We supply test systems to orthopaedic implant makers and university laboratories, which build them into their own test rooms. For the next range we need a robot arm that moves one bone of a cadaver joint against the other.

1. About 150 complete rigs a year: the arm, its floor support and a stand for the fixed bone.
2. Payload 160 kg at full reach, with its centre up to 200 mm in front of the flange. The flange follows ISO 9409-1-125-6-M10.
3. Reach of at least 1.4 m from the base axis to the wrist centre, and at least 140 degrees of turn each way at the base.
4. Every axis reaches 100 degrees a second, and the arm returns to a pose within 0.1 mm.
5. It loads the joint along the fixed bone with 1,400 N, up or down, and measures forces and moments in all directions on both bones. A knee must bend to 100 degrees.
6. The joint lies 650 to 850 mm above the floor. The stand can be changed for other joints with hand tools.
7. Sensor leads to the moving bone must neither hang on the specimen nor be strained.
8. If power fails, the load stays where it is. The three main axes have end stops that bear their drives at full torque.
9. The arm's footing fits a 1.2 m circle on a concrete floor. The rig weighs no more than 1,300 kg and runs on 400 V three-phase.
10. It stands indoors at room temperature. Saline drips on tooling and stand.
11. After a motor or the wrist is exchanged on site, the axes can be zeroed again without a measuring machine.

The maker has machining, welding, sheet-metal work, moulding, painting and assembly in house, and regular suppliers for forgings, castings, extrusions, gears, heat treatment, electronics and drives.

**Design reasoning**

**What the joint and the payload ask**

Two load cases size the arm. The first is the payload with the arm stretched out level. The second is 1,400 N on a specimen that sits beyond the flange.

I split the reach into 250 mm from base axis to shoulder, 600 mm to the elbow, and 720 mm along and 60 mm across to the wrist centre. That gives 250 + 600 + 722 = 1,572 mm. The flange lies 215 mm further on. With its centre 200 mm in front of that, the payload pulls on the shoulder with 160 x 9.81 x 1.735 = 2,720 N m. I estimate the arm's own weight at 150 kg at 0.27 m and 206 kg at 0.93 m, another 2,280 N m. The shoulder must therefore hold 5,000 N m before anything moves.

**A shoulder without a balancer**

The elbow needs 160 x 9.81 x 1.135 + 206 x 9.81 x 0.33 = 2,450 N m. A 22 N m servomotor with a 201:1 cycloidal reducer gives it 3,500 N m. The same drive at the shoulder could not even hold the load.

A balancer could make up the difference, but it adds a second moving body beside the link, and friction on an axis that I want to control by force. I choose a larger drive: 48 N m x 201 x 0.76 = 7,330 N m from the motor, with a reducer rated 7,000 N m. Holding takes 71% of that, and the peak is 12,000 N m. Motor and reducer sit on the shoulder axis, so their extra mass adds nothing to its load. The reducer keeps the elbow unit's rim and output face, and only reaches deeper into the column.

The base axis bears no gravity. The 22 N m motor, a 24:96 gear pair and a hollow 50:1 reducer together give it 3,400 N m. Even a sideways 1,400 N at 2.0 m, which the test doesn't call for, would ask only 2,800.

**Iron, aluminium and sheet at 150 a year**

Base, column, link, arm housing, wrist body and swing housing are sand castings in ductile iron. Fabrications would need many welds round closed oil chambers, and permanent dies are hard to justify at this number. Casting asks for draft, cores with a way out, and raised seats to mill. The motor flange and gear housing of the forearm are A356-T6, which takes mass off the elbow.

The pedestal is different: plates and a rolled shell, welded, with the top faced afterwards. Its 1,015 mm flange has sixteen anchors on a 475 mm radius. The shoulder's peak torque pulls the worst of them with about 2 x 12,000 / (16 x 0.475) = 3.2 kN. Most brackets are laser-cut steel sheet. The spur gears and hardened shafts that I make are 16MnCr5, ground on their seats after hardening.

**A wrist that stays slim beside the specimen**

Motors at the wrist joints would make the simplest drive, but they put 100 mm square cases next to the specimen, and their cables would have to cross the forearm's roll axis, which turns 350 degrees each way. I put three 8 N m motors inside the forearm. Each drives a 48-tooth wheel on the arm's axis through a 22-tooth pinion. One wheel turns the A4 reducer, the second a tube through it, and the third a shaft inside that tube.

The payload asks 160 x 9.81 x 0.415 = 650 N m of A4 and A5, which are rated 850 and have the hand's own weight to bear as well. The specimen force asks 1,400 x 0.428 = 600 N m of A5. A6 bends the knee. The joint lies 42 mm off its axis, so 1,400 N asks about 60 N m of its 450. The price is that the wrist axes are coupled: the controller must correct the tube for A4, and the inner shaft for A4 and A5.

The wrist is built, filled with oil and run on a bench. It comes off the arm by six M10 screws that stand outside it, and a dowel and a diamond pin bring it back to its place.

**Holding and measuring the bones**

Each bone is potted in a cup that is carried by a bought six-axis load cell rated 3,200 N and 200 N m. The upper cell's centre is 129 mm from the joint, so it sees at most 1,400 x 0.129 = 180 N m.

A welded stand would be stiffer, but fixed in height. I use slotted aluminium profile on a 27 mm grid, with upper posts that slide between the lower ones. The table's top is 581 mm above the floor. With 34 mm of cell, 18 mm of plate and 92 mm of potted bone, the joint surface comes to about 725 mm.

**Cables that twist, and a hose that slides**

Sixteen cables rise through the base axis between two rubber clamps, one in the base and one on a mast on the column. Over 0.6 m, 165 degrees of turn is 275 degrees a metre, and torsion cable takes 360. The forearm's cables then follow a conduit up the link.

Sensor leads tied along the forearm would be dragged as the wrist turns. They run in a 72 mm hose that slides through a trumpet on an outrigger, against a return spring with 400 mm of travel. The load cells' leads unplug.

**Stops, assembly and zeroing**

Acetal buffers cushion the stops. At peak torque they carry 8,500 / 0.235 = 36 kN on A1, 12,000 / 0.188 = 64 kN on A2 and 8,800 / 0.188 = 47 kN on A3. Gravity can push the same way, which makes at most 90 kN on A2 and 60 kN on A3. Backed over their whole face, they crush at about 72, 108 and 108 kN. The steel blocks of A2 and A3 are only 25 mm thick behind 46 mm buffers, so even when struck squarely these may yield from about 68 kN.

Assembly runs upward: pedestal, base with column, shoulder drive, link, the arm with its elbow reducer, wrist, then harness and hose. The three main motors sit on O-rings and come off from outside; to reach a wrist motor, the wrist comes off first. Each main motor takes its brake with it, so A2 and A3 need locks, bolted across the joint beforehand, that hold 5,000 and 2,450 N m. The model that follows has neither these locks nor the changes under the verdicts; locks, stop blocks and pins, lugs, speed limit and finishes all hold up its release. For zeroing, a sprung pin drops into a V-notch on A1 to A5, and two notches line up on A6.

**Verdicts**

- Volume: the processes suit 150 a year. Not costed.
- Payload: met for holding torque, at 71% of A2's rating, with own weight estimated. A4 and A5 are nearer their limit, at 650 of 850 N m; the other 200 would hold 95 kg at the flange, more than the whole hand weighs. The reducers are built to my sizes, and their makers must confirm the ratings and the tilting moments, above all A2's 7,000 N m. The flange is to the standard.
- Reach and base turn: met, 1,572 mm and 165 degrees each way.
- Speed: met without load. A2 is slowest at 115 degrees a second, with its motor at 3,850 rpm of 4,500. Not shown with the payload: to raise it at full reach at 100 degrees a second takes 5,000 x 1.75 / 0.76 = 11.5 kW from A2's motor, rated 8.2, and 2,450 x 1.75 / 0.79 = 5.4 kW from A3's, rated 4.4. The maker must confirm the short-time torque of both at 3,350 rpm. Acceleration under full load is to be tested.
- Repeatability: to be tested. There are no encoders at the outputs.
- Joint load and measurement: met for drives and cells, with 180 of 200 N m at the upper cell. The grip of the clamped cups when the joint is pulled apart is to be tested.
- Knee: met. The planned motion ends at 106 degrees, and the practice knee is notched for 120.
- Joint height: met, about 725 mm. Changing the stand takes hex keys.
- Leads: to be tested. With hose and specimen fitted, the controller must narrow the axis ranges.
- Power failure: met at A2, where the brake holds 43 x 201 = 8,640 N m against 5,000. The other brakes' torque is still to be confirmed, and how far the arm sinks before they close must be worked out and measured.
- Stops: not shown on A1, not yet met on A2 and A3. A1's buffers bear 36 of 72 kN, but its stop has no pins: its four M12 screws must pass 8,500 / 0.196 = 43 kN and grip about 4 x 70 x 0.15 = 42. It needs pins like the others, worked out together with its weld and the base's post. On A2 and A3 the link arm's lugs strike the buffers about 13 degrees out of square and cover only 32 of their 46 mm, so the lugs must be reshaped to meet them squarely over their whole face. With gravity pushing the same way as the drive, A2's buffers would yield even then, at 90 kN against 68. Its blocks must back them over their whole face, for 108 kN; pins and screws have to be worked out for that, and the stop tested. The stops do not absorb a crash at full speed and load, so a safety-rated limit must slow the main axes ahead of them to a speed that the buffers can take, still to be worked out. After one, buffers, blocks and screws are renewed and the reducer is checked. If an elbow buffer bears its full 108 kN, the worst screw there is near its limit, at an estimated 63 kN.
- Footing, mass and supply: met, 1,015 mm, an estimated 1,130 kg and 400 V.
- Saline: not met yet. The wrist cylinder and hub are stainless, but pots, bracket and stand are bare aluminium and may stain, and the tool flange and many screws are blackened steel and will rust. The aluminium must be anodised, the flange nickel-plated and the exposed screws and slot nuts stainless, with their lower strength checked; the result is to be tested.
- Zeroing on site: met in principle. Its accuracy is to be tested.

design.py (build123d, millimetres) builds the pieces and their assembly, and ends with product, the parts list, where each made piece names the folder of its shop programs. Its other words: bodies: what moves as one, the first standing still; joins: how the copies of a body hold; joints: a tree, each at 0 in the pose drawn; couples: gears, screws, belts and cables; cables: drawn only; order: each copy with the way it comes from, and how far; show: about six seconds of the product at work; stands: false if it is held, hung or bolted down; mounted: what a wall, door or bench holds; yearly: how many are made in a year; spec: the ratings, loads, sizes and flows of such a product; drives: what moves each axis; tools: tool points with their payload. Part 1 of 5:

FILE: design.py
"""Six-axis robot for testing cadaver joints: a 160 kg arm on a pedestal, with hose package, wrist tooling and specimen stand."""

from collections import defaultdict, namedtuple
from contextlib import contextmanager
from functools import cache
from itertools import repeat
from math import acos, asin, atan, atan2, cos, degrees, hypot, pi, radians, sin, tan

from build123d import *


# ---------------------------------------------------------------- how sizes are written

X, Y, Z = Vector(1, 0, 0), Vector(0, 1, 0), Vector(0, 0, 1)
COARSE = {3: 0.5, 4: 0.7, 5: 0.8, 6: 1, 8: 1.25, 10: 1.5, 12: 1.75, 16: 2, 20: 2.5}  # ISO 261 pitches
CAP_HEAD = {3: (5.5, 2.5), 4: (7, 3), 5: (8.5, 4), 6: (10, 5), 8: (13, 6), 10: (16, 8), 12: (18, 10), 16: (24, 14)}  # ISO 4762 head and socket
BUTTON_HEAD = {5: (9.5, 2.75, 3)}  # ISO 7380 head, height and socket
SUNK_HEAD = {8: (17.92, 5)}  # ISO 10642 head and socket
KEYWAY = {4: (4, 2.5, 1.8), 5: (5, 3, 2.3), 6: (6, 3.5, 2.8), 10: (8, 5, 3.3)}  # DIN 6885 by width: height, depth in shaft, depth in hub
WASHER_M8, WASHER_M10, WASHER_M20 = (8.4, 16, 1.6), (10.5, 20, 2), (21, 37, 3)  # ISO 7089
END_WASHER = (6.4, 18, 1.6)  # ISO 7093
PRESS, PLAY, SLIP, BACKLASH, BRACKET_T = 0.04, 0.04, 0.02, 0.06, 5
LEAD_IN, SEAL_LEAD_IN, STEP_LEAD_IN = 0.5, 1, 0.3  # chamfers at the mouth of a register or bearing seat, of a seal's seat, and under an O-ring
PLATE_BREAK, EDGE_BREAK = 1, 0.3  # open edges of heavy plate; of a casting's milled seats and of large sheet
# A bearing's ring is tight where it turns under the load, and slides where it stands. Off the nominal size:
JOURNAL, RACE = 0.01, -0.004  # shafts: m5 in a ball bearing, which has C3 clearance; h5 under needles and in a standing ring
HOUSING, TIGHT = 0.01, -0.015  # bores: H7 round a standing ring; N7 round a needle cup or a turning ring, and in a bevel gear
SMALL_O_RING, LARGE_O_RING, SQUEEZE, RUBBER_GRIP = (130, 2), (180, 1.5), 0.25, 0.2  # ISO 3601 inside diameter and cord

# Holes start at their points and run against "out". kind: through, blind, reamed, tapped or tapped through; recess: diameter and height over the start.
Holes = namedtuple("Holes", "points out d depth kind recess pitch", defaults=("through", None, None))
Sheet = namedtuple("Sheet", "t corners holes flaps", defaults=((),))  # corners (x, y, radius), holes (x, y, d) or a window's corners
Flap = namedtuple("Flap", "a b angle length holes", defaults=((),))  # bent from the edge a-b; holes (along, outward, d)
Motor = namedtuple("Motor", "side pilot circle screw flange length shaft stub key")
Reducer = namedtuple("Reducer", "rim rim_t body body_h spigot back carrier head head_t pilot centre pins")
Keyseat = namedtuple("Keyseat", "shaft z width length")
Flat = namedtuple("Flat", "x start end")
Groove = namedtuple("Groove", "d start end")
Bevel = namedtuple("Bevel", "teeth mate width shaft flat back hub")


def spot(axis, level, u=0, v=0):
    """The point at that level along an axis, and u, v along the other two."""
    return Vector({"x": (level, u, v), "y": (u, level, v), "z": (u, v, level)}[axis])


def polar(radius, angle, centre=(0, 0)):
    return centre[0] + radius * cos(radians(angle)), centre[1] + radius * sin(radians(angle))


def ring(axis, level, radius, angles, centre=(0, 0)):
    return [spot(axis, level, *polar(radius, a, centre)) for a in angles]


def evenly(count, first=0):
    return [first + 360 * k / count for k in range(count)]


def in_groups(first, count, pitch):
    return [a + pitch * (k - (count - 1) / 2) for a in evenly(4, first) for k in range(count)]


def box(u0, u1, v0, v1, radius=0):
    return [(u0, v0, radius), (u1, v0, radius), (u1, v1, radius), (u0, v1, radius)]


def stepped(start, outside, inside=(), edge=0.5):
    """Half section of a turned piece from steps (diameter, to), with a lead-in chamfer on every outer corner."""
    def chain(steps):
        return [p for (d, to), z in zip(steps, [start] + [s[1] for s in steps]) for p in ((d / 2, z), (d / 2, to))]
    sharp, corners = [Vector(p) for p in chain(outside) + chain(inside or [(0, outside[-1][1])])[::-1]], []
    for a, b, c in zip(sharp[-1:] + sharp, sharp, sharp[1:] + sharp[:1]):
        size = min(edge, (a - b).length / 2.5, (c - b).length / 2.5)
        corners += [b + (p - b).normalized() * size for p in (a, c)] if b.X and (b - a).cross(c - b).Z > 0 else [b]
    return [(round(p.X, 3), round(p.Y, 3)) for p in corners]


def dowel_holes(points, out, d, length):
    """The reamed holes on both sides of a joint: first in the piece whose face looks along out."""
    return [Holes(points, way, d, length / 2 + 1, "reamed") for way in (out, -out)]


def gauge_hole(seat_at, out, wall, spot_face=(11, 3)):
    """The M8 x 1 seat of a zeroing cartridge."""
    return Holes([seat_at], out, 8, wall, "tapped through", spot_face, 1)


def o_ring_seat(size):
    """Diameter and depth of the step at a bore's mouth in which a flange squeezes its O-ring."""
    inside, cord = size
    return inside + 2.7 * cord, (1 - SQUEEZE) * cord


# ---------------------------------------------------------------- axes

PEDESTAL_H, BASE_HEADING = 700, -56
SHOULDER = SHOULDER_OUT, SHOULDER_UP = 250, 450
LINK, FOREARM, FOREARM_UP, HAND = 600, 720, 60, 215
POSE = {"A1": 3, "A2": -35.5, "A3": 104, "A4": -85, "A5": 82.5, "A6": 0}
TRAVEL = {"A1": (-165, 165), "A2": (-145, 45), "A3": (-130, 145), "A4": (-350, 350), "A5": (-120, 120), "A6": (-350, 350)}
RATIO = {"A1": 50, "A2": 201, "A3": 201, "A4": -59, "A5": 41, "A6": -41}  # of the reducers alone
# At its zeroing angle, the sprung pin of a cartridge on one side of an axis drops into a V-notch on the other; A6 has two notches that line up
ZERO = {"A1": 0, "A2": -90, "A3": 0, "A4": 0, "A5": 0, "A6": 0}
GAUGE_L, GAUGE_GAP, NOTCH_DEPTH = 34, 1, 1.5

BASE = Pos(0, 0, PEDESTAL_H) * Rot(0, 0, BASE_HEADING)
COLUMN = BASE * Rot(0, 0, POSE["A1"])
LINK_ARM = COLUMN * Pos(SHOULDER_OUT, 0, SHOULDER_UP) * Rot(0, POSE["A2"], 0)
ARM = LINK_ARM * Pos(LINK, 0, 0) * Rot(0, POSE["A3"], 0)
WRIST = ARM * Pos(FOREARM, 0, FOREARM_UP)
NECK = WRIST * Rot(POSE["A4"], 0, 0)
SWING = NECK * Rot(0, POSE["A5"], 0)
TOOL = SWING * Rot(POSE["A6"], 0, 0)

# ---------------------------------------------------------------- bought drives

# Motor flanges to IEC 60072: FF215, FF165 and FF115
LARGE_MOTOR = Motor(side=192, pilot=180, circle=215, screw=12, flange=17, length=380, shaft=32, stub=58, key=10)
MAIN_MOTOR = Motor(side=155, pilot=130, circle=165, screw=10, flange=14, length=290, shaft=32, stub=58, key=10)
WRIST_MOTOR = Motor(side=100, pilot=95, circle=115, screw=8, flange=10, length=190, shaft=19, stub=30, key=6)
MOTOR_PILOT_H, MOTOR_CAP, PLUG_L = 3, 36, 30
SHAFT_END_TAP = Holes([Z * MAIN_MOTOR.stub], Z, 8, 24, "blind")  # in the 32 mm shafts, for the screw that holds an input gear

# Cycloidal reducers: z = 0 is the seat of the case's rim, and the output looks along +z
A1_GEAR = Reducer(rim=412, rim_t=22, body=356, body_h=33, spigot=344, back=46, carrier=300, head=330, head_t=2, pilot=200, centre=110, pins=51)
MAIN_GEAR = Reducer(rim=316, rim_t=36, body=276, body_h=72, spigot=260, back=20, carrier=236, head=250, head_t=2, pilot=184, centre=48, pins=60)
A2_GEAR = MAIN_GEAR._replace(back=58)  # A2 bears the arm without a counterbalance: wider discs and bearings reach deeper into the column
A4_GEAR = Reducer(rim=208, rim_t=31, body=172, body_h=45, spigot=140, back=10, carrier=122, head=172, head_t=17, pilot=100, centre=50, pins=60)
A5_GEAR = Reducer(rim=170, rim_t=28, body=164, body_h=32, spigot=140, back=2, carrier=124, head=128, head_t=10, pilot=96, centre=34, pins=41)
A6_GEAR = Reducer(rim=150, rim_t=10, body=122, body_h=32, spigot=116, back=7, carrier=100, head=110, head_t=4, pilot=40, centre=22, pins=42)
HOLLOW_GEARS, CRANKED_GEARS = (A1_GEAR, A4_GEAR, A5_GEAR), (A2_GEAR, MAIN_GEAR)
PILOT_H, RUN_GAP, SUN_D, PLANET_D, CRANK_D, THROW, DISC_GAP = 3, 0.05, 22, 73, 20, 1, 1
PLANET_W = {A2_GEAR: 15, MAIN_GEAR: 10}
CRANKS = [polar((SUN_D + PLANET_D) / 2 + RUN_GAP, a) for a in evenly(3, 30)]
# Screw circles: radius and angles
A1_CASE, A1_CARRIER = (196, evenly(20, 9)), (125, evenly(16))
MAIN_CASE, MAIN_CARRIER = (148, evenly(36)), (105, evenly(24))
A4_CASE, A4_CARRIER = (95, in_groups(40, 5, 10)), (74, [*range(-84, 85, 12), *range(132, 229, 12)])
A5_CASE, A5_CARRIER = (77, range(45, 316, 30)), (55, range(-120, 121, 20))
A6_CASE, A6_CARRIER = (68, in_groups(45, 3, 14)), (32, [a for a in evenly(12) if a % 180])
CARRIER_DOWEL, CARRIER_DOWELS = (8, 20), {A5_GEAR: (A5_CARRIER[0], (-140, 140)), A6_GEAR: (A6_CARRIER[0], (0, 180))}
CASE_NOTCH = {MAIN_GEAR: (131, 125), A4_GEAR: (74, 98), A5_GEAR: (74, 0), A6_GEAR: (68, 0)}  # radius and angle of the zeroing notch
# One pin under its rim clocks each case with a notch on its casting, so that it goes on in one way alone: radius, angle and dowel
SMALL_DOWEL, DRIVE_PIN = (6, 14), (4, 14)
CASE_DOWEL = {MAIN_GEAR: (138, 125, CARRIER_DOWEL), A4_GEAR: (A4_CASE[0], 85, CARRIER_DOWEL), A5_GEAR: (A5_CASE[0], 180, SMALL_DOWEL), A6_GEAR: (A6_CASE[0], 270, SMALL_DOWEL)}
CASE_HOLES = {g: Holes(ring("z", g.rim_t, *circle), Z, d, g.rim_t) for g, circle, d in ((A1_GEAR, A1_CASE, 13), (MAIN_GEAR, MAIN_CASE, 13), (A4_GEAR, A4_CASE, 9), (A6_GEAR, A6_CASE, 6.6))}
CASE_HOLES[A5_GEAR] = Holes(ring("z", 0, *A5_CASE), -Z, 8, 18, "blind")
CARRIER_TAPS = {g: Holes(ring("z", g.body_h + g.head_t, *circle), Z, d, depth, "blind") for g, circle, d, depth in (
    (A1_GEAR, A1_CARRIER, 16, 24), (MAIN_GEAR, MAIN_CARRIER, 16, 22), (A4_GEAR, A4_CARRIER, 8, 15), (A5_GEAR, A5_CARRIER, 8, 15), (A6_GEAR, A6_CARRIER, 8, 12))}
for pattern in (CASE_NOTCH, CASE_DOWEL, CASE_HOLES, CARRIER_TAPS):  # shoulder and elbow have the same rim and output face
    pattern[A2_GEAR] = pattern[MAIN_GEAR]


def case_pin(g, axis="z", level=0, way=-1, centre=(0, 0), spin=0):
    """The hole for a case's dowel: in the case itself, or in a casting's seat that looks that way along an axis."""
    radius, angle, size = CASE_DOWEL[g]
    return dowel_holes(ring(axis, level, radius, [angle + spin], centre), spot(axis, way), *size)[0]


# ---------------------------------------------------------------- pedestal

FLOOR_FLANGE_D, FLOOR_FLANGE_T, FLOOR_OPENING = 1015, 20, 400
SHELL_D, SHELL_T, TOP_PLATE_D, TOP_PLATE_T, TOP_OPENING = 640, 20, 650, 27, 200  # the top is faced after welding
ANCHOR_HOLES = Holes(ring("z", FLOOR_FLANGE_T, 475, evenly(16, 3)), Z, 18, FLOOR_FLANGE_T)
GROUT_HOLES = Holes(ring("z", FLOOR_FLANGE_T, 400, evenly(8, 11)), Z, 40, FLOOR_FLANGE_T)
RIM_NOTCH_ANGLE, RIM_NOTCH = -54, [(FLOOR_FLANGE_D / 2 + u, v) for u, v in ((-8, 0), (4, -12), (4, 12))]
LEVELLING_HOLES = Holes(ring("z", FLOOR_FLANGE_T, 485, evenly(3, RIM_NOTCH_ANGLE)), Z, 16, FLOOR_FLANGE_T, "tapped through")  # for jack screws, which come out once the grout has set

# ---------------------------------------------------------------- base

BASE_H, BASE_DECK, FOOT_T, FOOT_CIRCLE = 165, 135, 32, 252
BASE_OUTSIDE = [(0, 0), (223, 0), (222, 38, 8), (208, 42, 5), (177, BASE_H), (0, BASE_H)]
BASE_INSIDE = [(0, -10), (182, -10), (150, BASE_DECK - 2, 8), (0, BASE_DECK - 2)]
FEET = [(-8, 8), (109, 125, 141), (-109, -125, -141)]  # angles of the bolts in each foot
BASE_POCKETS, BASE_POSTS, BASE_POST_TOP = (-51, 51), (75, -88), 146
THROAT_END, THROAT_HALF, THROAT_H, THROAT_WALL = -310, 92, 140, 22  # cable way to the connector panel
A1_STOP_ANGLE, A1_STOP_TOP, A1_GAUGE_R = 10, 198, 229
A1_POST_ANGLE, A1_POST = A1_STOP_ANGLE + 180, [(222, -14.5, 4), (300, -34, 6), (300, 34, 6), (222, 14.5, 4)]  # the fixed stop: its flanks meet the buffers squarely
A1_NOTCH = [Vector(*polar(r, A1_POST_ANGLE), A1_STOP_TOP) for r in (215, 305)]
CABLE_TUBE_D, CABLE_TUBE_BORE, CABLE_TUBE_TOP, TUBE_COLLAR_D, TUBE_COLLAR_Z = 80, 72, 305, 96, 155
POWER_D = {"A1": 15, "A2": 20, "A3": 15, "A4": 11, "A5": 11, "A6": 11}  # motor cables with cores of 4, 10 and 1.5 mm2
SIGNAL_D, EARTH_D, SENSOR_CABLES, SENSOR_R = 6, 5, (8, 5), 4
# The place of each cable in the two clamps between which A1 twists them: one in the base's rear wall, one high on the column
POWER_WAYS, SIGNAL_WAYS = ([polar(radius, a) for a in evenly(6, first)] for radius, first in ((23, 270), (29, 0)))
EARTH_WAYS, SENSOR_WAYS = [polar(11, a) for a in evenly(2)], [polar(SENSOR_R, a) for a in evenly(2, 90)]
CABLE_CLAMP_W, BULKHEAD_X, BULKHEAD_AT, TOP_CLAMP_Z = 25, -200, (0, THROAT_H / 2), 495
CABLE_TUBE = stepped(BASE_DECK, [(CABLE_TUBE_D + 2 * PRESS, TUBE_COLLAR_Z), (TUBE_COLLAR_D, 161), (CABLE_TUBE_D, CABLE_TUBE_TOP)], [(CABLE_TUBE_BORE, CABLE_TUBE_TOP)], 1)
BASE_BOLTS = Holes(ring("z", FOOT_T, FOOT_CIRCLE, sum(FEET, ())), Z, 22, FOOT_T, recess=(42, 8))
PEDESTAL_TAPS = Holes(ring("z", TOP_PLATE_T, FOOT_CIRCLE, [a + BASE_HEADING for a in sum(FEET, ())]), Z, 20, TOP_PLATE_T, "tapped through")
BASE_DOWEL, BASE_DOWELS = (12, 30), (203, (90, 270))  # the base comes back to the same place on the pedestal
BASE_PINS = dowel_holes(ring("z", 0, *BASE_DOWELS), -Z, *BASE_DOWEL)[0]
PEDESTAL_PINS = dowel_holes(ring("z", TOP_PLATE_T, BASE_DOWELS[0], [a + BASE_HEADING for a in BASE_DOWELS[1]]), Z, *BASE_DOWEL)[0]
BASE_EARTH_TAPS = Holes([Vector(-282, y, THROAT_H + 3) for y in (10, 70)], Z, 6, 9, "tapped", (20, 2))
PEDESTAL_EARTH_TAP = Holes(ring("z", TOP_PLATE_T, 290, [152 + BASE_HEADING]), Z, 6, 9, "tapped")
BASE_CARRIER_HOLES = Holes(ring("z", BASE_DECK, *A1_CARRIER), -Z, 17.5, BASE_H - BASE_DECK, recess=(26, 4))
# The oil of A1 drains from a sump round the cable tube through the deck to the outside
SUMP_D, DRAIN_D, DRAIN_X, DRAIN_Y, DRAIN_Z = 180, 10, -24, (80, 174), 146
BASE_DRAIN = Holes([Vector(DRAIN_X, DRAIN_Y[1], DRAIN_Z)], Y, 18, 14, "tapped", (25, 12), 1.5)
DRAIN_WAY = Holes(BASE_DRAIN.points, Y, DRAIN_D, DRAIN_Y[1] - DRAIN_Y[0] + DRAIN_D / 2, "blind")
DRAIN_INLET = Holes([Vector(DRAIN_X, DRAIN_Y[0], TUBE_COLLAR_Z)], Z, 8, TUBE_COLLAR_Z - DRAIN_Z, "blind")
PANEL_SCREWS = [(y, z) for y in (-80, 80) for z in (12, 128)]
PANEL_TAPS = Holes([spot("x", THROAT_END, *p) for p in PANEL_SCREWS], -X, 6, 14, "tapped")

# Connector panel, resolver box and board, in the panel's plane
MOTOR_SOCKET, RESOLVER_WAY, BOX_CENTRE = (34, 74), (-38, 85), (-110, 150)
BOX_W, BOX_H, BOX_DEPTH, BOX_WALL = 210, 200, 64, 4
BOX_SCREWS = [(u * (BOX_W / 2 - 9), v * (BOX_H / 2 - 9)) for u in (-1, 1) for v in (-1, 1)]
BOARD_W, BOARD_H, BOARD_T, BOARD_CENTRE, BOARD_LIFT, SPACER_STUD = 180, 116, 1.6, (-110, 172), 10, 5
BOARD_SCREWS = [(u * (BOARD_W / 2 - 5), v * (BOARD_H / 2 - 5)) for u in (-1, 0, 1) for v in (-1, 1)]
RESOLVER_PLUGS, SUPPLY_PLUG, CELL_PLUGS = [(27 * (k - 2.5), -52) for k in range(6)], (-66, 51), [(-46, 51), (-34, 51)]
SOCKET_WINDOW, SOCKET_SCREWS = box(-17.5, 17.5, -56, 56, 3), [(u, v) for u in (-16, 16) for v in (-65, 65)]  # EN 175301-801 bulkhead housing, size 24B
SOCKET_WAYS, SOCKET_EARTH = [(0, -36), (0, -15), (0, 7), (-7, 22), (7, 29), (-7, 36)], (0, -47)  # where each motor's cable leaves its modules
DATA_SOCKET, RESOLVER_WAY_D = (-60, -40), 44
PANEL = Sheet(6, [(-90, 2, 4), (92, 2, 4), (92, 148, 4), (0, 148, 4), (0, 254, 6), (-220, 254, 6), (-220, 30, 6), (-90, 30, 4)],
              [(*p, 6.6) for p in PANEL_SCREWS] + [(*RESOLVER_WAY, RESOLVER_WAY_D), [(MOTOR_SOCKET[0] + u, MOTOR_SOCKET[1] + v, r) for u, v, r in SOCKET_WINDOW]])
PANEL_BOX_TAPS = Holes([Vector(BOX_CENTRE) + p for p in BOX_SCREWS], -Z, 4, PANEL.t, "tapped through")
PANEL_BOARD_TAPS = Holes([Vector(BOARD_CENTRE) + p for p in BOARD_SCREWS], -Z, 3, PANEL.t, "tapped through")
PANEL_SOCKET_TAPS = Holes([Vector(MOTOR_SOCKET) + p for p in SOCKET_SCREWS], -Z, 4, PANEL.t, "tapped through")
EARTH_TAPS = Holes([Vector(u, 34, PANEL.t) for u in (-8, -26, -44)], Z, 6, PANEL.t, "tapped through")
PANEL_BOND_TAP = Holes([Vector(-40, 212, PANEL.t)], Z, 6, PANEL.t, "tapped through")  # above the base, for the wire to it
LOCK_WASHER, LUG_T, LUG_MOUTH = (6.4, 11, 0.7), 1, (17, 0, 3.5)  # DIN 6798 washer and DIN 46234 lug of an earth wire
DATA_SOCKET_HOLE = Holes([Vector(*DATA_SOCKET, BOX_DEPTH)], Z, 16.5, BOX_WALL)
BOX_HOLES = Holes([Vector(*p, 8) for p in BOX_SCREWS], Z, 4.5, 8, recess=(8.5, BOX_DEPTH))

# ---------------------------------------------------------------- column

RING_R, RING_Z, DECK_Z, CHAMBER_TOP = 212, BASE_H + A1_GEAR.body_h + A1_GEAR.head_t, 298, 283
COLUMN_OUTSIDE = [(0, RING_Z), (RING_R, RING_Z), (RING_R, 272, 16), (180, DECK_Z - 2, 20), (0, DECK_Z + 4)]
COLUMN_INSIDE = [(0, RING_Z - 10), (168, RING_Z - 10), (166, CHAMBER_TOP, 16), (0, CHAMBER_TOP)]
NOTCH_W, NOTCH_H, NOTCH_R = 28, 30, 196
TOWER_FRONT, TOWER_BACK, TOWER_R = -97, 8, 160
TOWER_FOOT = [(70, 270), (176, 236), (300, 302), (250, 450), (98, 490)]
TOWER_SUMP = [(98, 308, 12), (188, 304, 12), (216, 290, 12), (280, 318, 12), (250, 440), (112, 440, 12)]
A2_SEAT, A2_WALL, A2_MOTOR_FACE, A2_MOTOR_SPIN, A2_FIRST_SCREW = -129, -14, 16, 60, 5
A1_MODULE, A1_PINION_TEETH, A1_WHEEL_TEETH, A1_TEETH_Z = 2.5, 24, 96, (254, 279)
A1_MOTOR_ANGLE, A1_MOTOR_FACE, A1_PINION_WAY = 105, 312, 72
A1_MOTOR_AT = polar(A1_MODULE * (A1_PINION_TEETH + A1_WHEEL_TEETH) / 2, A1_MOTOR_ANGLE)
A1_SEAL, SEAL_SPOT_D = (CABLE_TUBE_D, 100, 10), 106  # DIN 3760
# The pinion slides on over the motor's key; a screw in the shaft's end and a retainer draw the lip of its bore onto the shaft
A1_PINION_W, A1_PINION_SEAT, A1_PINION_LIP, RETAINER_D, RETAINER_T, RETAINER_SPIGOT, RETAINER_BORE = 30, 27, 26, 38, 3.5, 2.5, 9
A1_PINION = stepped(0, [(A1_MODULE * (A1_PINION_TEETH + 2), A1_PINION_W)], [(MAIN_MOTOR.shaft + SLIP, A1_PINION_SEAT), (A1_PINION_LIP, A1_PINION_W)])
RETAINER_SINK = [(SUNK_HEAD[8][0] / 2, RETAINER_T), (RETAINER_BORE / 2, RETAINER_T - (SUNK_HEAD[8][0] - RETAINER_BORE) / 2), (RETAINER_BORE / 2, -RETAINER_SPIGOT)]
PINION_RETAINER = stepped(-RETAINER_SPIGOT, [(A1_PINION_LIP - 0.4, 0), (RETAINER_D, RETAINER_T)], edge=0.3)[:-2] + RETAINER_SINK
COLUMN_CASE_TAPS = Holes(ring("z", RING_Z, *A1_CASE), -Z, 12, 22, "tapped")
A1_MOTOR_TAPS = Holes(ring("z", A1_MOTOR_FACE, MAIN_MOTOR.circle / 2, evenly(4, A1_MOTOR_ANGLE + 45), A1_MOTOR_AT), Z, 10, 18, "tapped")
A2_CASE_TAPS = Holes(ring("y", A2_SEAT, MAIN_CASE[0], evenly(36, A2_FIRST_SCREW), SHOULDER), -Y, 12, 22, "tapped")
A2_CASE_PIN = case_pin(A2_GEAR, "y", A2_SEAT, -1, SHOULDER, A2_FIRST_SCREW)
A2_MOTOR_TAPS = Holes(ring("y", A2_MOTOR_FACE, LARGE_MOTOR.circle / 2, evenly(4, A2_MOTOR_SPIN + 45), SHOULDER), Y, 12, 20, "tapped")
BRACKET_PAD, HOSE_PAD, PAD_SCREWS = (-55, -140), (90, 90), (-16, 16)
BRACKET_TAPS, HOSE_PAD_TAPS = (Holes([Vector(*at, A1_MOTOR_FACE) + X * u for u in PAD_SCREWS], Z, 8, 14, "tapped") for at in (BRACKET_PAD, HOSE_PAD))
COLUMN_PLUG = Holes([Vector(-130, 20, DECK_Z - 2)], Z, 18, 14, "tapped through", (25, 8), 1.5)  # oil filler
TOWER_PLUG = Holes([Vector(SHOULDER_OUT, -50, SHOULDER_UP + TOWER_R - 2)], Z, 18, 36, "tapped through", (25, 6), 1.5)
TOWER_DRAIN = Holes([Vector(220, TOWER_BACK - 3, 304)], Y, 18, 22, "tapped through", (25, 6), 1.5)
COLUMN_EARTH_TAP = Holes(ring("z", A1_MOTOR_FACE, 89, [A1_MOTOR_ANGLE + 90], A1_MOTOR_AT), Z, 6, 9, "tapped")
COLUMN_BOND_TAP = Holes([Vector(-112, -112, 306)], Z, 6, 9, "tapped", (20, 2))  # for the wire to the link arm
A1_GAUGE = gauge_hole(Vector(*polar(A1_GAUGE_R, A1_POST_ANGLE - ZERO["A1"]), A1_STOP_TOP + GAUGE_GAP + GAUGE_L), Z, 28)
A1_GAUGE_EAR = box(RING_R - 12, A1_GAUGE_R + 9, -9, 9, 6)
MAST_PAD = (-95, 0)  # carries the upper cable clamp
MAST_TAPS = Holes([Vector(*MAST_PAD, A1_MOTOR_FACE) + Y * v for v in PAD_SCREWS], Z, 8, 14, "tapped")
HOLDER_SCREWS, CONDUIT_HOLDER_FOOT, BRACKET_REACH, BRACKET_RISE = (-20, 20), 46, -114, 20
BRACKET_HOLES = [(32 + v, BRACKET_RISE, 6.6) for v in HOLDER_SCREWS]
COLUMN_BRACKET = Sheet(BRACKET_T, [(-32, BRACKET_REACH), (32, BRACKET_REACH), (32, 16, 8), (-32, 16, 8)], [(u, 0, 9) for u in PAD_SCREWS],
                       [Flap((-32, BRACKET_REACH), (32, BRACKET_REACH), 90, 36, BRACKET_HOLES)])
COLUMN_HOLDER = Plane((0, BRACKET_REACH - 2.5 * BRACKET_T - CONDUIT_HOLDER_FOOT, 2.5 * BRACKET_T + BRACKET_RISE), Y, Z).location
HOSE_BEND, HOSE_DROOP = 78, 10  # the hose hangs from a clip between the two motors, which leads it out over the resolver box
HOSE_PLATE = Sheet(BRACKET_T, [(-32, -16, 8), (32, -16, 8), (32, HOSE_BEND), (-32, HOSE_BEND)], [(u, 0, 9) for u in PAD_SCREWS],
                   [Flap((32, HOSE_BEND), (-32, HOSE_BEND), -HOSE_DROOP, 36, BRACKET_HOLES)])

STOP_T, BUFFER_R, BUFFER_D, BUFFER_H, BUFFER_STUD = 25, 188, 46, 22, 12
A2_STOPS, A3_STOP, A3_STOP_HALF = (-60, 160), 7.5, 27.5
STOP_HOLE, STOP_PIN = 13, (13, 50, 2.5)  # ISO 8752 spring pins, tight in the block and in holes of the rim: diameter, length and wall
STOP_EDGE = 1.2 * STOP_HOLE  # from each hole to the block's edges
STOP_BAND = MAIN_CASE[0] - STOP_EDGE, MAIN_CASE[0] + STOP_EDGE
STOP_NECK = Groove(264, MAIN_GEAR.rim_t, MAIN_GEAR.rim_t + STOP_T + 1)  # room for the blocks round a main reducer's case
SHOULDER_STOP_ANGLES, ELBOW_STOP_ANGLES, RING_STOP_ANGLES = (-5, -15, -25, -35, -45), (-20, 0, 20), (-27, -9, 9, 27)
SHOULDER_STOP_PINS, ELBOW_STOP_PINS, STOP_END = (5, -55), (-10, 10), 6
SHOULDER_STOP_HOLES = Holes(ring("z", STOP_T, MAIN_CASE[0], SHOULDER_STOP_ANGLES + SHOULDER_STOP_PINS), Z, STOP_HOLE, STOP_T)
ELBOW_STOP_HOLES = Holes(ring("z", STOP_T, MAIN_CASE[0], ELBOW_STOP_ANGLES + ELBOW_STOP_PINS), Z, STOP_HOLE, STOP_T)
SHOULDER_BUFFER_SEAT = Holes([Vector(BUFFER_R, 0, STOP_T / 2)], Y, BUFFER_STUD, 14, "reamed")
ELBOW_BUFFER_SEATS = [Holes(ring("z", STOP_T / 2, BUFFER_R, [s * A3_STOP_HALF]), Vector(polar(1, s * (A3_STOP_HALF + 90))), BUFFER_STUD, 14, "reamed") for s in (1, -1)]
BUFFER = [(0, -12), (5.2, -12), (BUFFER_STUD / 2 + PRESS, -11), (BUFFER_STUD / 2 + PRESS, 0), (BUFFER_D / 2, 0), (BUFFER_D / 2, BUFFER_H, 6), (0, BUFFER_H)]
# The stop of A1 is rebated round the reducer's rim, and carries the bar on its full thickness
RING_STOP_T, RING_STOP_R, RING_STOP_REBATE = 15, 218, A1_GEAR.rim / 2 + 0.1
STOP_BAR_D, STOP_BAR_HALF, STOP_BAR_AT = 44, 22, (235, RING_Z - A1_GEAR.rim_t - RING_STOP_T + STOP_T / 2)
BAR_STUB_D, BAR_STUB_L, BAR_BUFFER_H, BAR_BUFFER_HOLLOW = 25, 4, 18, 15  # its buffers are caps, with 11 mm to crush over their stubs
BAR_BUFFER = [(0, BAR_BUFFER_HOLLOW), (BAR_STUB_D / 2 - PRESS, BAR_BUFFER_HOLLOW), (BAR_STUB_D / 2 - PRESS, LEAD_IN), (BAR_STUB_D / 2 + LEAD_IN, 0), (STOP_BAR_D / 2, 0),
              (STOP_BAR_D / 2, BAR_BUFFER_H, 3), (0, BAR_BUFFER_H)]
STOP_BAR = stepped(-STOP_BAR_HALF - BAR_STUB_L, [(BAR_STUB_D, -STOP_BAR_HALF), (STOP_BAR_D, STOP_BAR_HALF), (BAR_STUB_D, STOP_BAR_HALF + BAR_STUB_L)])
STOP_BAR_FLAT = Flat(STOP_BAR_AT[0] - RING_STOP_R, -STOP_BAR_HALF, STOP_BAR_HALF)  # lies on the edge of the ring stop, and is welded all round
RING_STOP_HOLES = Holes(ring("z", RING_STOP_T, A1_CASE[0], RING_STOP_ANGLES), Z, STOP_HOLE, RING_STOP_T)

# ---------------------------------------------------------------- link arm

A3_SEAT = -168
HUB_FACES = {0: A2_SEAT - MAIN_GEAR.body_h - MAIN_GEAR.head_t, LINK: A3_SEAT - MAIN_GEAR.body_h - MAIN_GEAR.head_t}
HUB_R, HUB_FLOOR, HUB_BORE, DISH_R, WAIST = 146, 32, 130, 124, 112
LINK_BACK, LINK_ARCH, LINK_EDGE, LINK_WALL = -252, [(-170, -278), (320, -382), (770, -286)], 13, 18
LINK_HOLLOW = [(144, -270, 8), (456, -270, 8), (456, -354, 8), (320, -364, 300), (144, -350, 8)]
LINK_PORT, LINK_PORTS = (100, 52), [(90, 160, -306), (440, 510, -306)]  # opening from each dish into the hollow waist: its size; from x, to x, at y
LUG_FROM, LUG_TO, LUG_HALF, LUG_DEPTH = 168, 212, 18, 34
LUG_BUTTRESS = box(130, LUG_TO + 2, -44, 44, 14)  # carries the long lug of A2 up to the buffers' edge
LINK_HOLES = [Holes(ring("y", y - HUB_FLOOR, *MAIN_CARRIER, (x, 0)), -Y, 17.5, HUB_FLOOR, recess=(26, 4)) for x, y in HUB_FACES.items()]
# The cartridges of A2 and A3 sit in scallops at the rim of each dish, and feel the reducer's case through its floor
LINK_GAUGE_R, LINK_GAUGE_WALL, SCALLOP_R, SCALLOP_D = CASE_NOTCH[MAIN_GEAR][0], GAUGE_L + GAUGE_GAP - MAIN_GEAR.head_t, 127, 22
LINK_GAUGE_ANGLES = [CASE_NOTCH[MAIN_GEAR][1] + a for a in (A2_FIRST_SCREW + ZERO["A2"], A3_STOP - ZERO["A3"])]
LINK_GAUGES = [gauge_hole(spot("y", y - LINK_GAUGE_WALL, *polar(LINK_GAUGE_R, a, (x, 0))), -Y, LINK_GAUGE_WALL) for (x, y), a in zip(HUB_FACES.items(), LINK_GAUGE_ANGLES)]
COVER_SEAT_R, COVER_SEAT_H, COVER_SCREWS = 88, 38, (77, evenly(4, 45))
HUB_COVER_TAPS = [Holes(ring("y", y - COVER_SEAT_H, *COVER_SCREWS, (x, 0)), -Y, 6, 12, "tapped") for x, y in HUB_FACES.items()]
HUB_COVER = stepped(-4, [(HUB_BORE - PLAY, 0), (172, 12)], [(116, 4), (0, 10), (128, 12)], 1)
HUB_COVER_HOLES = Holes(ring("z", 6, *COVER_SCREWS), Z, 6.6, 6, recess=(11, 6))
LINK_PAD, LINK_PAD_Y, LINK_HOLDER_AT = (440, 10), -390, -45
LINK_PLATE = Sheet(BRACKET_T, box(-20, 20, -80, 62, 10), [(0, v, 9) for v in (14, 50)] + [(0, LINK_HOLDER_AT + v, 6.6) for v in HOLDER_SCREWS])
LINK_PLATE_AT = Plane(spot("y", LINK_PAD_Y, *LINK_PAD), X, -Y).location
LINK_HOLDER = LINK_PLATE_AT * Plane((0, LINK_HOLDER_AT, BRACKET_T + CONDUIT_HOLDER_FOOT), -Z, X).location
ZERO_MARK_END = LINK + HUB_R + 5
ZERO_MARK = box(LINK + 130, ZERO_MARK_END + 3, -34, 34, 4)
LINK_PAD_TAPS = Holes([(LINK_PLATE_AT * Pos(u, v)).position for u, v, d in LINK_PLATE.holes[:2]], -Y, 8, 13, "tapped")
LINK_BOSS_TAPS = Holes([Vector(240, -394, -80), Vector(350, -394, -70), Vector(240, -394, 80)], -Y, 8, 13, "tapped")
LINK_EARTH_TAP = Holes([Vector(150, -375, 45)], -Y, 6, 9, "tapped", (20, 2))

# ---------------------------------------------------------------- arm housing

ARM_FRONT, ARM_FLANGE_T, A3_WALL, A3_MOTOR_FACE = 303, 25, -134, -114
BARREL = [(0, A3_SEAT), (158, A3_SEAT), (158, -140, 60), (150, -100, 60), (149, 30), (0, 30)]
# Sections: x, left, right, bottom, top, radius of the upper left corner
ARM_ROWS = [(-20, -150, 126, -52, 148, 40), (50, -152, 126, -52, 176, 55), (120, -152, 127, -52, 193, 70), (210, -142, 128, -52, 195, 80), (ARM_FRONT, -128, 128, -52, 194, 85)]
ARM_ROOM = [(-114, -30, 6), (114, -30, 6), (114, 84, 20), (56, 183, 8), (-56, 183, 8), (-114, 130, 30)]
MOTOR_WINDOW = [(-114, -29, 6), (114, -29, 6), (114, 79, 6), (54, 79, 6), (54, 183, 6), (-54, 183, 6), (-54, 79, 6), (-114, 79, 6)]
HOOD_LINING = [(30, 162), (102, 184), (102, 200), (30, 200)]  # keeps the wall under the sloping top
SCOOP, HOOD_R = [(-200, -42), (40, -52, 40), (92, 10, 50), (92, 200), (-200, 200)], 136
ARM_CASE_TAPS = Holes(ring("y", A3_SEAT, MAIN_CASE[0], evenly(18, A3_STOP)), -Y, 12, 22, "tapped")
A3_CASE_PIN = case_pin(MAIN_GEAR, "y", A3_SEAT, -1, spin=A3_STOP)
A3_MOTOR_TAPS = Holes(ring("y", A3_MOTOR_FACE, MAIN_MOTOR.circle / 2, evenly(4, 45)), Y, 10, 13.5, "tapped")  # blind, for the oil stands behind the wall
# The wrist comes off as one, with its motors and its oil: its screws stand outside it in three ears, two below and one under the outrigger's plate
WRIST_SCREWS = [(s * y, z) for s in (-1, 1) for y, z in ((11, 134), (82, -100), (103, -100))]
WRIST_EARS = [box(-24, 24, 100, 146, 12)] + [box(*sorted((s * 50, s * 116)), -113, -66, 12) for s in (-1, 1)]
WRIST_DOWEL, WRIST_DOWELS = (12, 30), [(s * 82, 53) for s in (-1, 1)]  # place the wrist on the arm and take the torque of A4
ARM_FRONT_TAPS = Holes([Vector(ARM_FRONT, y, z + FOREARM_UP) for y, z in WRIST_SCREWS], X, 10, 18, "tapped")
ARM_FRONT_PINS = dowel_holes([Vector(ARM_FRONT, y, z + FOREARM_UP) for y, z in WRIST_DOWELS], X, *WRIST_DOWEL)[0]
PAD_Z, RIG_PAD_Z = 204, 208
GUARD_PAD, RIG_PAD = box(94, 142, -22, 88, 16), [(262, -42, 12), (ARM_FRONT + 5, -42), (ARM_FRONT + 5, 56), (262, 56, 12)]
GUARD_TAPS = Holes([Vector(112, y, PAD_Z) for y in (12, 72)], Z, 8, 13, "tapped")
RIG_TAPS = Holes([Vector(281, y, RIG_PAD_Z) for y in (-24, 38)], Z, 8, 13, "tapped")
SIDE_BOSS_Y = -152
ARM_SEATS = {X: (ARM_FRONT,), -Y: (A3_SEAT, SIDE_BOSS_Y), Z: (PAD_Z, RIG_PAD_Z)}  # levels of the milled seats, by the way they look
SIDE_BOSS_TAPS = Holes([Vector(275, SIDE_BOSS_Y, z) for z in (100, 55, 10)], -Y, 8, 14, "tapped")
CORNER_BOSS_TAP = Holes([Vector(286, -128, 166)], -Y, 8, 14, "tapped")
ARM_EARTH_TAP = Holes([Vector(170, 131, 0)], Y, 6, 9, "tapped", (20, 2))
ARM_PLUG = Holes([Vector(-14, -142, 154)], Z, 18, 32, "tapped through", (28, 6), 1.5)

# ---------------------------------------------------------------- wrist drives, x from the wrist centre

WRIST_BACK, WRIST_SEAM, A4_SEAT = ARM_FRONT - FOREARM, -337, -218
WRIST_R = {WRIST_BACK: 121, WRIST_SEAM: 113, A4_SEAT: 105}
GEAR_HOUSING = [(0, WRIST_SEAM), (WRIST_R[WRIST_SEAM], WRIST_SEAM), (106, -250), (WRIST_R[A4_SEAT], A4_SEAT), (0, A4_SEAT)]
MODULE, PINION_TEETH, WHEEL_TEETH, SIDE_TEETH, IDLER_TEETH, WHEEL_W = 2, 22, 48, 19, 41, 18
DRIVE_ANGLE = {"A4": 90, "A5": 210, "A6": 330}
DRIVE_AT = {axis: polar(MODULE * (PINION_TEETH + WHEEL_TEETH) / 2, a) for axis, a in DRIVE_ANGLE.items()}
WHEEL_X, WHEEL_BORE = {"A4": -270, "A5": -294, "A6": -318}, {"A4": 45, "A5": 27, "A6": 12}  # each wheel is shrunk on against a shoulder
B6206, B6005, B6002, B6001, B6000 = (30, 62, 16), (25, 47, 12), (15, 32, 9), (12, 28, 8), (10, 26, 8)  # bore, outside, width
HK1512, HK3020, DRIVE_SEAL, TUBE_SEAL = (15, 21, 12), (30, 37, 20), (30, 47, 7), (15, 21, 3)
# The A6 shaft is located on the A5 tube alone, by a thrust bearing at each end; shims set its end play before the wheel goes on, and its tail bearing floats
THRUST_BEARING, SHIM_PACK, END_PLAY, TAIL_FLOAT, CUP_SUNK = (15.1, 28, 4), (15.1, 28, 1), 0.05, 2, 0.5
DRIVE_START, DRIVE_SOCKET, DRIVE_WAY, DRIVE_SEAL_X, BEARING_RELIEF = WRIST_BACK + 5, 28, 42, WRIST_SEAM - 26, 24
# Each drive shaft runs in two bearings of its own, and its motor plugs into it with a key
DRIVE_SHAFTS = {axis: stepped(DRIVE_START, [(30 + JOURNAL, WRIST_SEAM), (35, x - 1), (MODULE * (PINION_TEETH + 2), x + WHEEL_W + 1)],
                              [(WRIST_MOTOR.shaft + SLIP, DRIVE_START + DRIVE_SOCKET + 4), (0, x + WHEEL_W + 1)]) for axis, x in WHEEL_X.items()}
DRIVE_GROOVE = Groove(28.6, WRIST_SEAM - B6206[2] - 1.6, WRIST_SEAM - B6206[2])  # DIN 471, 30 x 1.5
SEAL_LAND = Groove(29.94, DRIVE_START + B6206[2], DRIVE_GROOVE.start)
WHEEL_SEAT = {axis: d - tight for (axis, d), tight in zip(WHEEL_BORE.items(), (0.04, 0.035, 0.02))}
WHEELS = {axis: stepped(0, [(MODULE * (WHEEL_TEETH + 2), WHEEL_W)], [(d, WHEEL_W)], 0.3) for axis, d in WHEEL_SEAT.items()}
TUBE_FRONT, TUBE_SHOULDER, SHAFT_FRONT, MITRE_BACK, BEVEL_BACK, BEVEL_DISH = -33, -64, -16, 29, 34, 1
WHEEL_STOP = {axis: x + WHEEL_W for axis, x in WHEEL_X.items()}
TUBE_BACK, TUBE_COLLAR, TUBE_SEAL_X = WHEEL_STOP["A6"] + SHIM_PACK[2] + THRUST_BEARING[2] + END_PLAY, TUBE_SHOULDER - 6, TUBE_FRONT - CUP_SUNK - HK1512[2] - TUBE_SEAL[2]
TUBE_BORE = 17

A5_TUBE = stepped(TUBE_BACK, [(WHEEL_BORE["A5"], WHEEL_STOP["A5"]), (30 + RACE, TUBE_COLLAR), (36, TUBE_SHOULDER), (30 + JOURNAL, TUBE_FRONT)], [(TUBE_BORE, TUBE_SEAL_X), (HK1512[1] + TIGHT, TUBE_FRONT)])
A6_SHAFT = stepped(WRIST_SEAM - B6000[2], [(B6000[0] + JOURNAL, WRIST_SEAM), (WHEEL_BORE["A6"], WHEEL_STOP["A6"]), (15 + RACE, -MITRE_BACK), (12 + JOURNAL, SHAFT_FRONT)], edge=0.3)
A4_KEY, TUBE_KEY, SHAFT_KEY = (Keyseat(WHEEL_BORE[axis], x + WHEEL_W / 2, width, 16) for (axis, x), width in zip(WHEEL_X.items(), (5, 4, 4)))
TUBE_FLAT, SHAFT_FLAT = Flat(14, TUBE_SHOULDER + B6206[2], TUBE_FRONT), Flat(5, -MITRE_BACK, SHAFT_FRONT)
BEVEL_PINION, BEVEL_GEAR = Bevel(26, 39, 10, 30, TUBE_FLAT.x, -TUBE_FLAT.start, 37), Bevel(39, 26, 10, 30, TUBE_FLAT.x, BEVEL_BACK, 37)
MITRE, SIDE_MITRE = (Bevel(22, 22, 9, shaft, flat, MITRE_BACK, THRUST_BEARING[1]) for shaft, flat in ((12, SHAFT_FLAT.x), (15, 6)))
A5_INPUT_SPIN, CROSS_SPIN = POSE["A4"] * BEVEL_PINION.teeth / BEVEL_GEAR.teeth, POSE["A4"] + POSE["A5"] + 180 / MITRE.teeth  # the bevels have rolled round with the axes before them
HOUSING_SCREWS = (80, sorted(evenly(6) + evenly(3, 30)))
WRIST_MOTOR_TAPS = [Holes(ring("x", WRIST_BACK, WRIST_MOTOR.circle / 2, evenly(4, 45), at), -X, 8, 17, "tapped") for at in DRIVE_AT.values()]
MOTOR_EARS = [p for taps in WRIST_MOTOR_TAPS for p in taps.points if hypot(p.Y, p.Z) > 110]
MOTOR_FLANGE_GRIP, HOUSING_GRIP, SEAM_DOWEL = 33, 76, (10, 20)
MOTOR_FLANGE_HOLES = Holes([Vector(WRIST_BACK + MOTOR_FLANGE_GRIP, *p) for p in WRIST_SCREWS], X, 11, MOTOR_FLANGE_GRIP, recess=(26, WRIST_SEAM - WRIST_BACK - MOTOR_FLANGE_GRIP))
MOTOR_FLANGE_PINS = dowel_holes([Vector(WRIST_BACK, *p) for p in WRIST_DOWELS], -X, *WRIST_DOWEL)[0]
SEAM_PINS, HOUSING_PINS = dowel_holes(ring("x", WRIST_SEAM, 99, (0, 180)), X, *SEAM_DOWEL)  # they set the centres of the three spur pairs
MOTOR_FLANGE_TAPS = Holes(ring("x", WRIST_SEAM, *HOUSING_SCREWS), X, 10, 27, "tapped")
FOREARM_BOSS_ANGLES = 72, 180, 216
FOREARM_BOSSES = [Holes(ring("x", -362, 128, [a]), spot("x", 0, *polar(1, a)), 8, 12, "tapped") for a in FOREARM_BOSS_ANGLES]
LIGHTENING = (45, evenly(3, 30))
GEAR_ROOM_R, PINION_ROOM_R, PINION_ROOM_END = 54, 28, A4_SEAT - 30
HOUSING_HOLES = Holes(ring("x", WRIST_SEAM + HOUSING_GRIP, *HOUSING_SCREWS), X, 11, HOUSING_GRIP, recess=(17, A4_SEAT - WRIST_SEAM - HOUSING_GRIP))
A4_CASE_TAPS = Holes(ring("x", A4_SEAT, *A4_CASE), X, 8, 21, "tapped")
A4_CASE_PIN = case_pin(A4_GEAR, "x", A4_SEAT, 1)
HOUSING_PLUGS = [Holes(ring("x", x, 105, [a]), spot("x", 0, *polar(1, a)), 18, 18, "tapped through", (25, 5), 1.5) for x, a in ((-284, 90), (-258, 200))]

# ---------------------------------------------------------------- wrist body, swing housing and flange

NECK_BACK, NECK_FLANGE_T, NECK_R = A4_SEAT + A4_GEAR.body_h + A4_GEAR.head_t, 18, 45
A5_SEAT = -80
A5_FACE = A5_SEAT + A5_GEAR.body_h + A5_GEAR.head_t
NECK_OUTSIDE = [(0, NECK_BACK), (86, NECK_BACK), (86, NECK_BACK + NECK_FLANGE_T + 1, 2), (NECK_R + 2, NECK_BACK + NECK_FLANGE_T + 3, 16), (NECK_R - 3, -70), (38, -20), (0, -20)]
KNUCKLE = [(0, A5_FACE), (65, A5_FACE), (65, -9, 2), (47, -8), (45, 46, 18), (0, 49)]
KNUCKLE_ROOM = [(0, -60), (45, -60), (45, -16, 4), (33, -8, 4), (32, 31, 5), (0, 31)]
NECK_RELIEF, NECK_CORE, NECK_WAY, NECK_WAY_END, CROSS_BEARING_Y = 66, 54, 57, -28, 32
NECK_ROOM = [(0, NECK_BACK - 15), (NECK_RELIEF / 2, NECK_BACK - 15), (NECK_RELIEF / 2, -76), (NECK_CORE / 2, -61), (NECK_CORE / 2, -14), (0, -14)]  # its taper leads the bearing into its seat
NECK_HOLES = Holes(ring("x", NECK_BACK + NECK_FLANGE_T, *A4_CARRIER), X, 9, NECK_FLANGE_T, recess=(14, 5))
KNUCKLE_HOLES = Holes(ring("y", -10, *A5_CARRIER), Y, 9, -10 - A5_FACE, recess=(14, 4))
KNUCKLE_PINS = dowel_holes(ring("y", A5_FACE, *CARRIER_DOWELS[A5_GEAR]), -Y, *CARRIER_DOWEL)[0]
NECK_BOSS_AT, NECK_BOSS = (-114, 0), [(0, -38), (12, -38), (11, -50, 2), (0, -51)]
NECK_PLUG = Holes([spot("y", -49, *NECK_BOSS_AT)], -Y, 10, 18, "tapped through", (15, 3), 1)
KNUCKLE_PLUG = Holes([Vector(44, 14, 0)], X, 10, 13, "tapped through", (15, 3), 1)
A4_GAUGE = gauge_hole(spot("x", A4_SEAT + A4_GEAR.body_h + GAUGE_GAP + GAUGE_L, *polar(*CASE_NOTCH[A4_GEAR])), X, NECK_FLANGE_T, NECK_HOLES.recess)
A5_GAUGE = gauge_hole(spot("y", A5_SEAT + A5_GEAR.body_h + GAUGE_GAP + GAUGE_L, *polar(*CASE_NOTCH[A5_GEAR])), Y, 20)
A5_GAUGE_EAR = box(58, 82, -33, -12, 3)
SIDE_STEP = MODULE * (SIDE_TEETH + IDLER_TEETH) / 2  # from one side gear to the next
SIDE_SHAFT_AT, SIDE_ROOM_R, CHEEK_BLEND = (2 * SIDE_STEP, 0), 87, 10
CHEEK_R, CHEEK_Y, CHEEK_END, COVER_Y, GEAR_FLOOR, GEAR_CEILING, SIDE_GEAR_Y, SIDE_W = 102, -120, 163, -124, -95, -110, -96, 12
NOSE_BACK, NOSE_ROOM, NOSE_ROOM_R, A6_SEAT, COVER_REGISTER = 87, 93, 38, 158, 180
NOSE = [(0, NOSE_BACK), (48, NOSE_BACK + 1, 10), (66, 102, 12), (68, 132), (75, 143), (75, A6_SEAT), (0, A6_SEAT)]
WEB = [(NOSE_BACK + 1, -47, 10), (103, -62, 12), (A6_SEAT, -56), (A6_SEAT, 56), (103, 62, 12), (NOSE_BACK + 1, 47, 10)]
BEVEL_WAY, SEALING_CAP_Y, CAP_SPOT_D = 52, 58, 56
SIDE_SEAT_MOUTH, SIDE_SPOT_D, NEAR_BEARING_Y, BEARING_LIP = -35, 50, -44, -91.5
SIDE_GROOVE = Groove(49.5, NEAR_BEARING_Y, NEAR_BEARING_Y + 1.85)  # DIN 472, 47 x 1.75
# The side shaft goes in from the far side with its gear and bearings on; the rooms of that gear and of the idler are machined
SIDE_GEAR_WAY, IDLER_ROOM_D, IDLER_SLIDE = 43, 92, 19
WAVE_WASHER, WAVE_T, CROSS_WAY = (26.4, 31.6, 1.6), 0.4, 26  # the cross shaft's outer bearing floats on it: bore, outside and fitted height
A5_CASE_PIN, A6_CASE_PIN = case_pin(A5_GEAR, "y", A5_SEAT, 1), case_pin(A6_GEAR, "x", A6_SEAT, 1)
A5_CASE_HOLES = Holes(ring("y", GEAR_FLOOR, *A5_CASE), -Y, 9, A5_SEAT - GEAR_FLOOR)
A6_CASE_TAPS = Holes(ring("x", A6_SEAT, *A6_CASE), X, 6, 12, "tapped")
WRIST_COVER_SCREWS = (96, evenly(4))
WRIST_COVER_TAPS = Holes(ring("y", COVER_Y, *WRIST_COVER_SCREWS), -Y, 5, 9, "tapped")
SWING_PLUG = Holes([spot("y", COVER_Y, *SIDE_SHAFT_AT)], -Y, 18, GEAR_CEILING - COVER_Y, "tapped through", (25, 3), 1.5)
NOSE_PLUG = Holes([Vector(122, 0, 64)], Z, 18, 28, "tapped through", (25, 6), 1.5)
WRIST_COVER = [(0, 6), (21, 6), (70, 2), (84, 0), (84, -3), (COVER_REGISTER / 2 - 0.5, -3), (COVER_REGISTER / 2 - PLAY, -2.5), (COVER_REGISTER / 2 - PLAY, 0), (103, 0), (103, 10, 7), (40, 15, 300), (0, 15)]
WRIST_COVER_HOLES = Holes(ring("z", 5, *WRIST_COVER_SCREWS), Z, 5.5, 5, recess=(11, 10))
COVER_PLUG = Holes([Vector(-10, 20, 13)], Z, 10, 9, "tapped through", (18, 3), 1)
# The side gears are shrunk onto ground seats, 0.025 tight, over a key and against a shoulder; a clip backs each up
SIDE_COLLAR, CROSS_COLLAR, SIDE_GEAR_END = (B6005[2] - NEAR_BEARING_Y, -BEARING_LIP - B6005[2]), -BEARING_LIP - B6002[2], SIDE_W - SIDE_GEAR_Y
SIDE_KEY = Keyseat(15, (SIDE_GEAR_END - BEARING_LIP) / 2, 5, 12)
GEAR_END_STEPS = [(SIDE_KEY.shaft + JOURNAL, SIDE_GEAR_END), (12, SIDE_GEAR_END + 2.6)]
CLIP_GROOVE = Groove(10, SIDE_GEAR_END, SIDE_GEAR_END + 1.3)  # DIN 6799, size 10
CROSS_SHAFT = stepped(-CROSS_BEARING_Y - B6001[2], [(12 + JOURNAL, SHAFT_FRONT - 2), (17, CROSS_COLLAR), *GEAR_END_STEPS])
# The side shaft's mitre is shrunk on too; a screw in the shaft's end draws it onto its shims and keeps it there
MITRE_FACE, SIDE_START, SIDE_SHOULDER = 18.7, 19, MITRE_BACK + SHIM_PACK[2]
SIDE_SHAFT = stepped(SIDE_START, [(SIDE_MITRE.shaft + JOURNAL, SIDE_SHOULDER), (B6005[0] + JOURNAL, SIDE_COLLAR[0]), (29, SIDE_COLLAR[1]), (B6005[0] + JOURNAL, -BEARING_LIP), *GEAR_END_STEPS])
SIDE_END_TAP = Holes([Z * SIDE_START], -Z, 6, 16, "tapped")
# No anvil reaches the cross shaft in the knuckle: a stud in its end draws the outer bearing and the side gear home, so that no force passes through the balls
CROSS_END_TAP = Holes([Z * GEAR_END_STEPS[-1][1]], Z, 5, 12, "tapped")
CROSS_FLAT, SIDE_FLAT = Flat(MITRE.flat, -CROSS_BEARING_Y - B6001[2], SHAFT_FRONT - 2), Flat(SIDE_MITRE.flat, SIDE_START, SIDE_SHOULDER - 0.5)
SIDE_HUB = SIDE_GEAR_Y - BEARING_LIP
SIDE_GEAR = stepped(SIDE_HUB, [(19, SIDE_HUB + 0.5), (CROSS_WAY - 1, 0), (MODULE * (SIDE_TEETH + 2), SIDE_W)], [(SIDE_KEY.shaft + TIGHT, SIDE_W)])
IDLER = stepped(0, [(MODULE * (IDLER_TEETH + 2), SIDE_W), (52, SIDE_W + 1.5)], [(B6005[1] + TIGHT, B6005[2]), (SIDE_GEAR_WAY, SIDE_W + 1.5)])
IDLER_SHIM, MITRE_SHIM = (25.1, 35, GEAR_FLOOR - SIDE_GEAR_Y), (12.1, 18, CROSS_BEARING_Y - MITRE_BACK)
SPACER_SHIM = (50, B6206[1] - 0.2, 1)  # chosen so that the wrist body seats on the A4 carrier with the bearing just free
SPACER_START, SPACER_END = NECK_BACK + PILOT_H, TUBE_SHOULDER - SPACER_SHIM[2]
BEARING_SPACER = stepped(SPACER_START, [(SPACER_SHIM[1], SPACER_END)], [(54, SPACER_END)])  # takes the A5 pinion's thrust to the A4 carrier
SPACER_OIL_HOLE = Holes([Vector(B6206[1] / 2, 0, NECK_BOSS_AT[0])], X, 10, B6206[1])
IDLER_SEAT = Holes([Vector(SIDE_STEP, GEAR_FLOOR, 0)], -Y, 16, 13, "reamed")
IDLER_STUD = stepped(-12, [(IDLER_SEAT.d + PRESS, 0), (B6005[0] + RACE, IDLER_SHIM[2] + B6005[2]), (29, IDLER_SHIM[2] + B6005[2] + 3)])
FLANGE_BACK = A6_SEAT + A6_GEAR.body_h + A6_GEAR.head_t
BAND_X, BAND_D, FLANGE_D, FLANGE_RECESS = 180, 146, 160, 80
# ISO 9409-1-125-6-M10 mounting flange
TOOL_FLANGE = stepped(BAND_X - 2, [(BAND_D, FLANGE_BACK), (FLANGE_D, HAND)], [(126, FLANGE_BACK), (A6_GEAR.pilot, HAND - 6), (FLANGE_RECESS, HAND)], 0.8)
FLANGE_HOLES = Holes(ring("z", FLANGE_BACK + 7, *A6_CARRIER), Z, 9, 7, recess=(14, 8))
FLANGE_DOWELS = dowel_holes(ring("z", FLANGE_BACK, *CARRIER_DOWELS[A6_GEAR]), -Z, *CARRIER_DOWEL)[0]
FLANGE_NOTCH = [Vector(*polar(r, CASE_NOTCH[A6_GEAR][1] - ZERO["A6"]), BAND_X - 2) for r in (60, 76)]
NOSE_CAP, FLANGE_CAP = (BEVEL_WAY, 10), (A6_GEAR.pilot, 7)  # rubber-cased end covers: diameter and width
TOOL_SCREWS = (62.5, evenly(6, 30))
FLANGE_TAPS = Holes(ring("z", HAND, *TOOL_SCREWS), Z, 10, 13, "tapped")
FLANGE_PIN = Holes(ring("z", HAND, TOOL_SCREWS[0], [0]), Z, 10, 10, "reamed")

# ---------------------------------------------------------------- tooling, z along A6 from the wrist centre

ADAPTER_END, RING_END, CYLINDER_END, CELL_END, HUB_END = 231, 238, 292, 321, 361
CYLINDER_D, CELL_D, CELL_GRIP, HUB_D = 136, 108, 28, 84
# Each load cell is centred by a spigot and clocked by dowels on both its faces, and two more dowels place the bracket on the hub
CELL_RECESS, CELL_SPIGOT, CELL_PIN, CELL_HUB_PINS, BRACKET_PINS = 80, 30, (48, [0]), (22, (0, 180)), (30, (90, 270))
CELL_SOCKETS, STAND_SOCKETS, SOCKET_Z, SOCKET_L = [(12, 345), (8, 295)], [(12, 90)], 15, 9  # IEC 61076-2 sockets: thread and angle
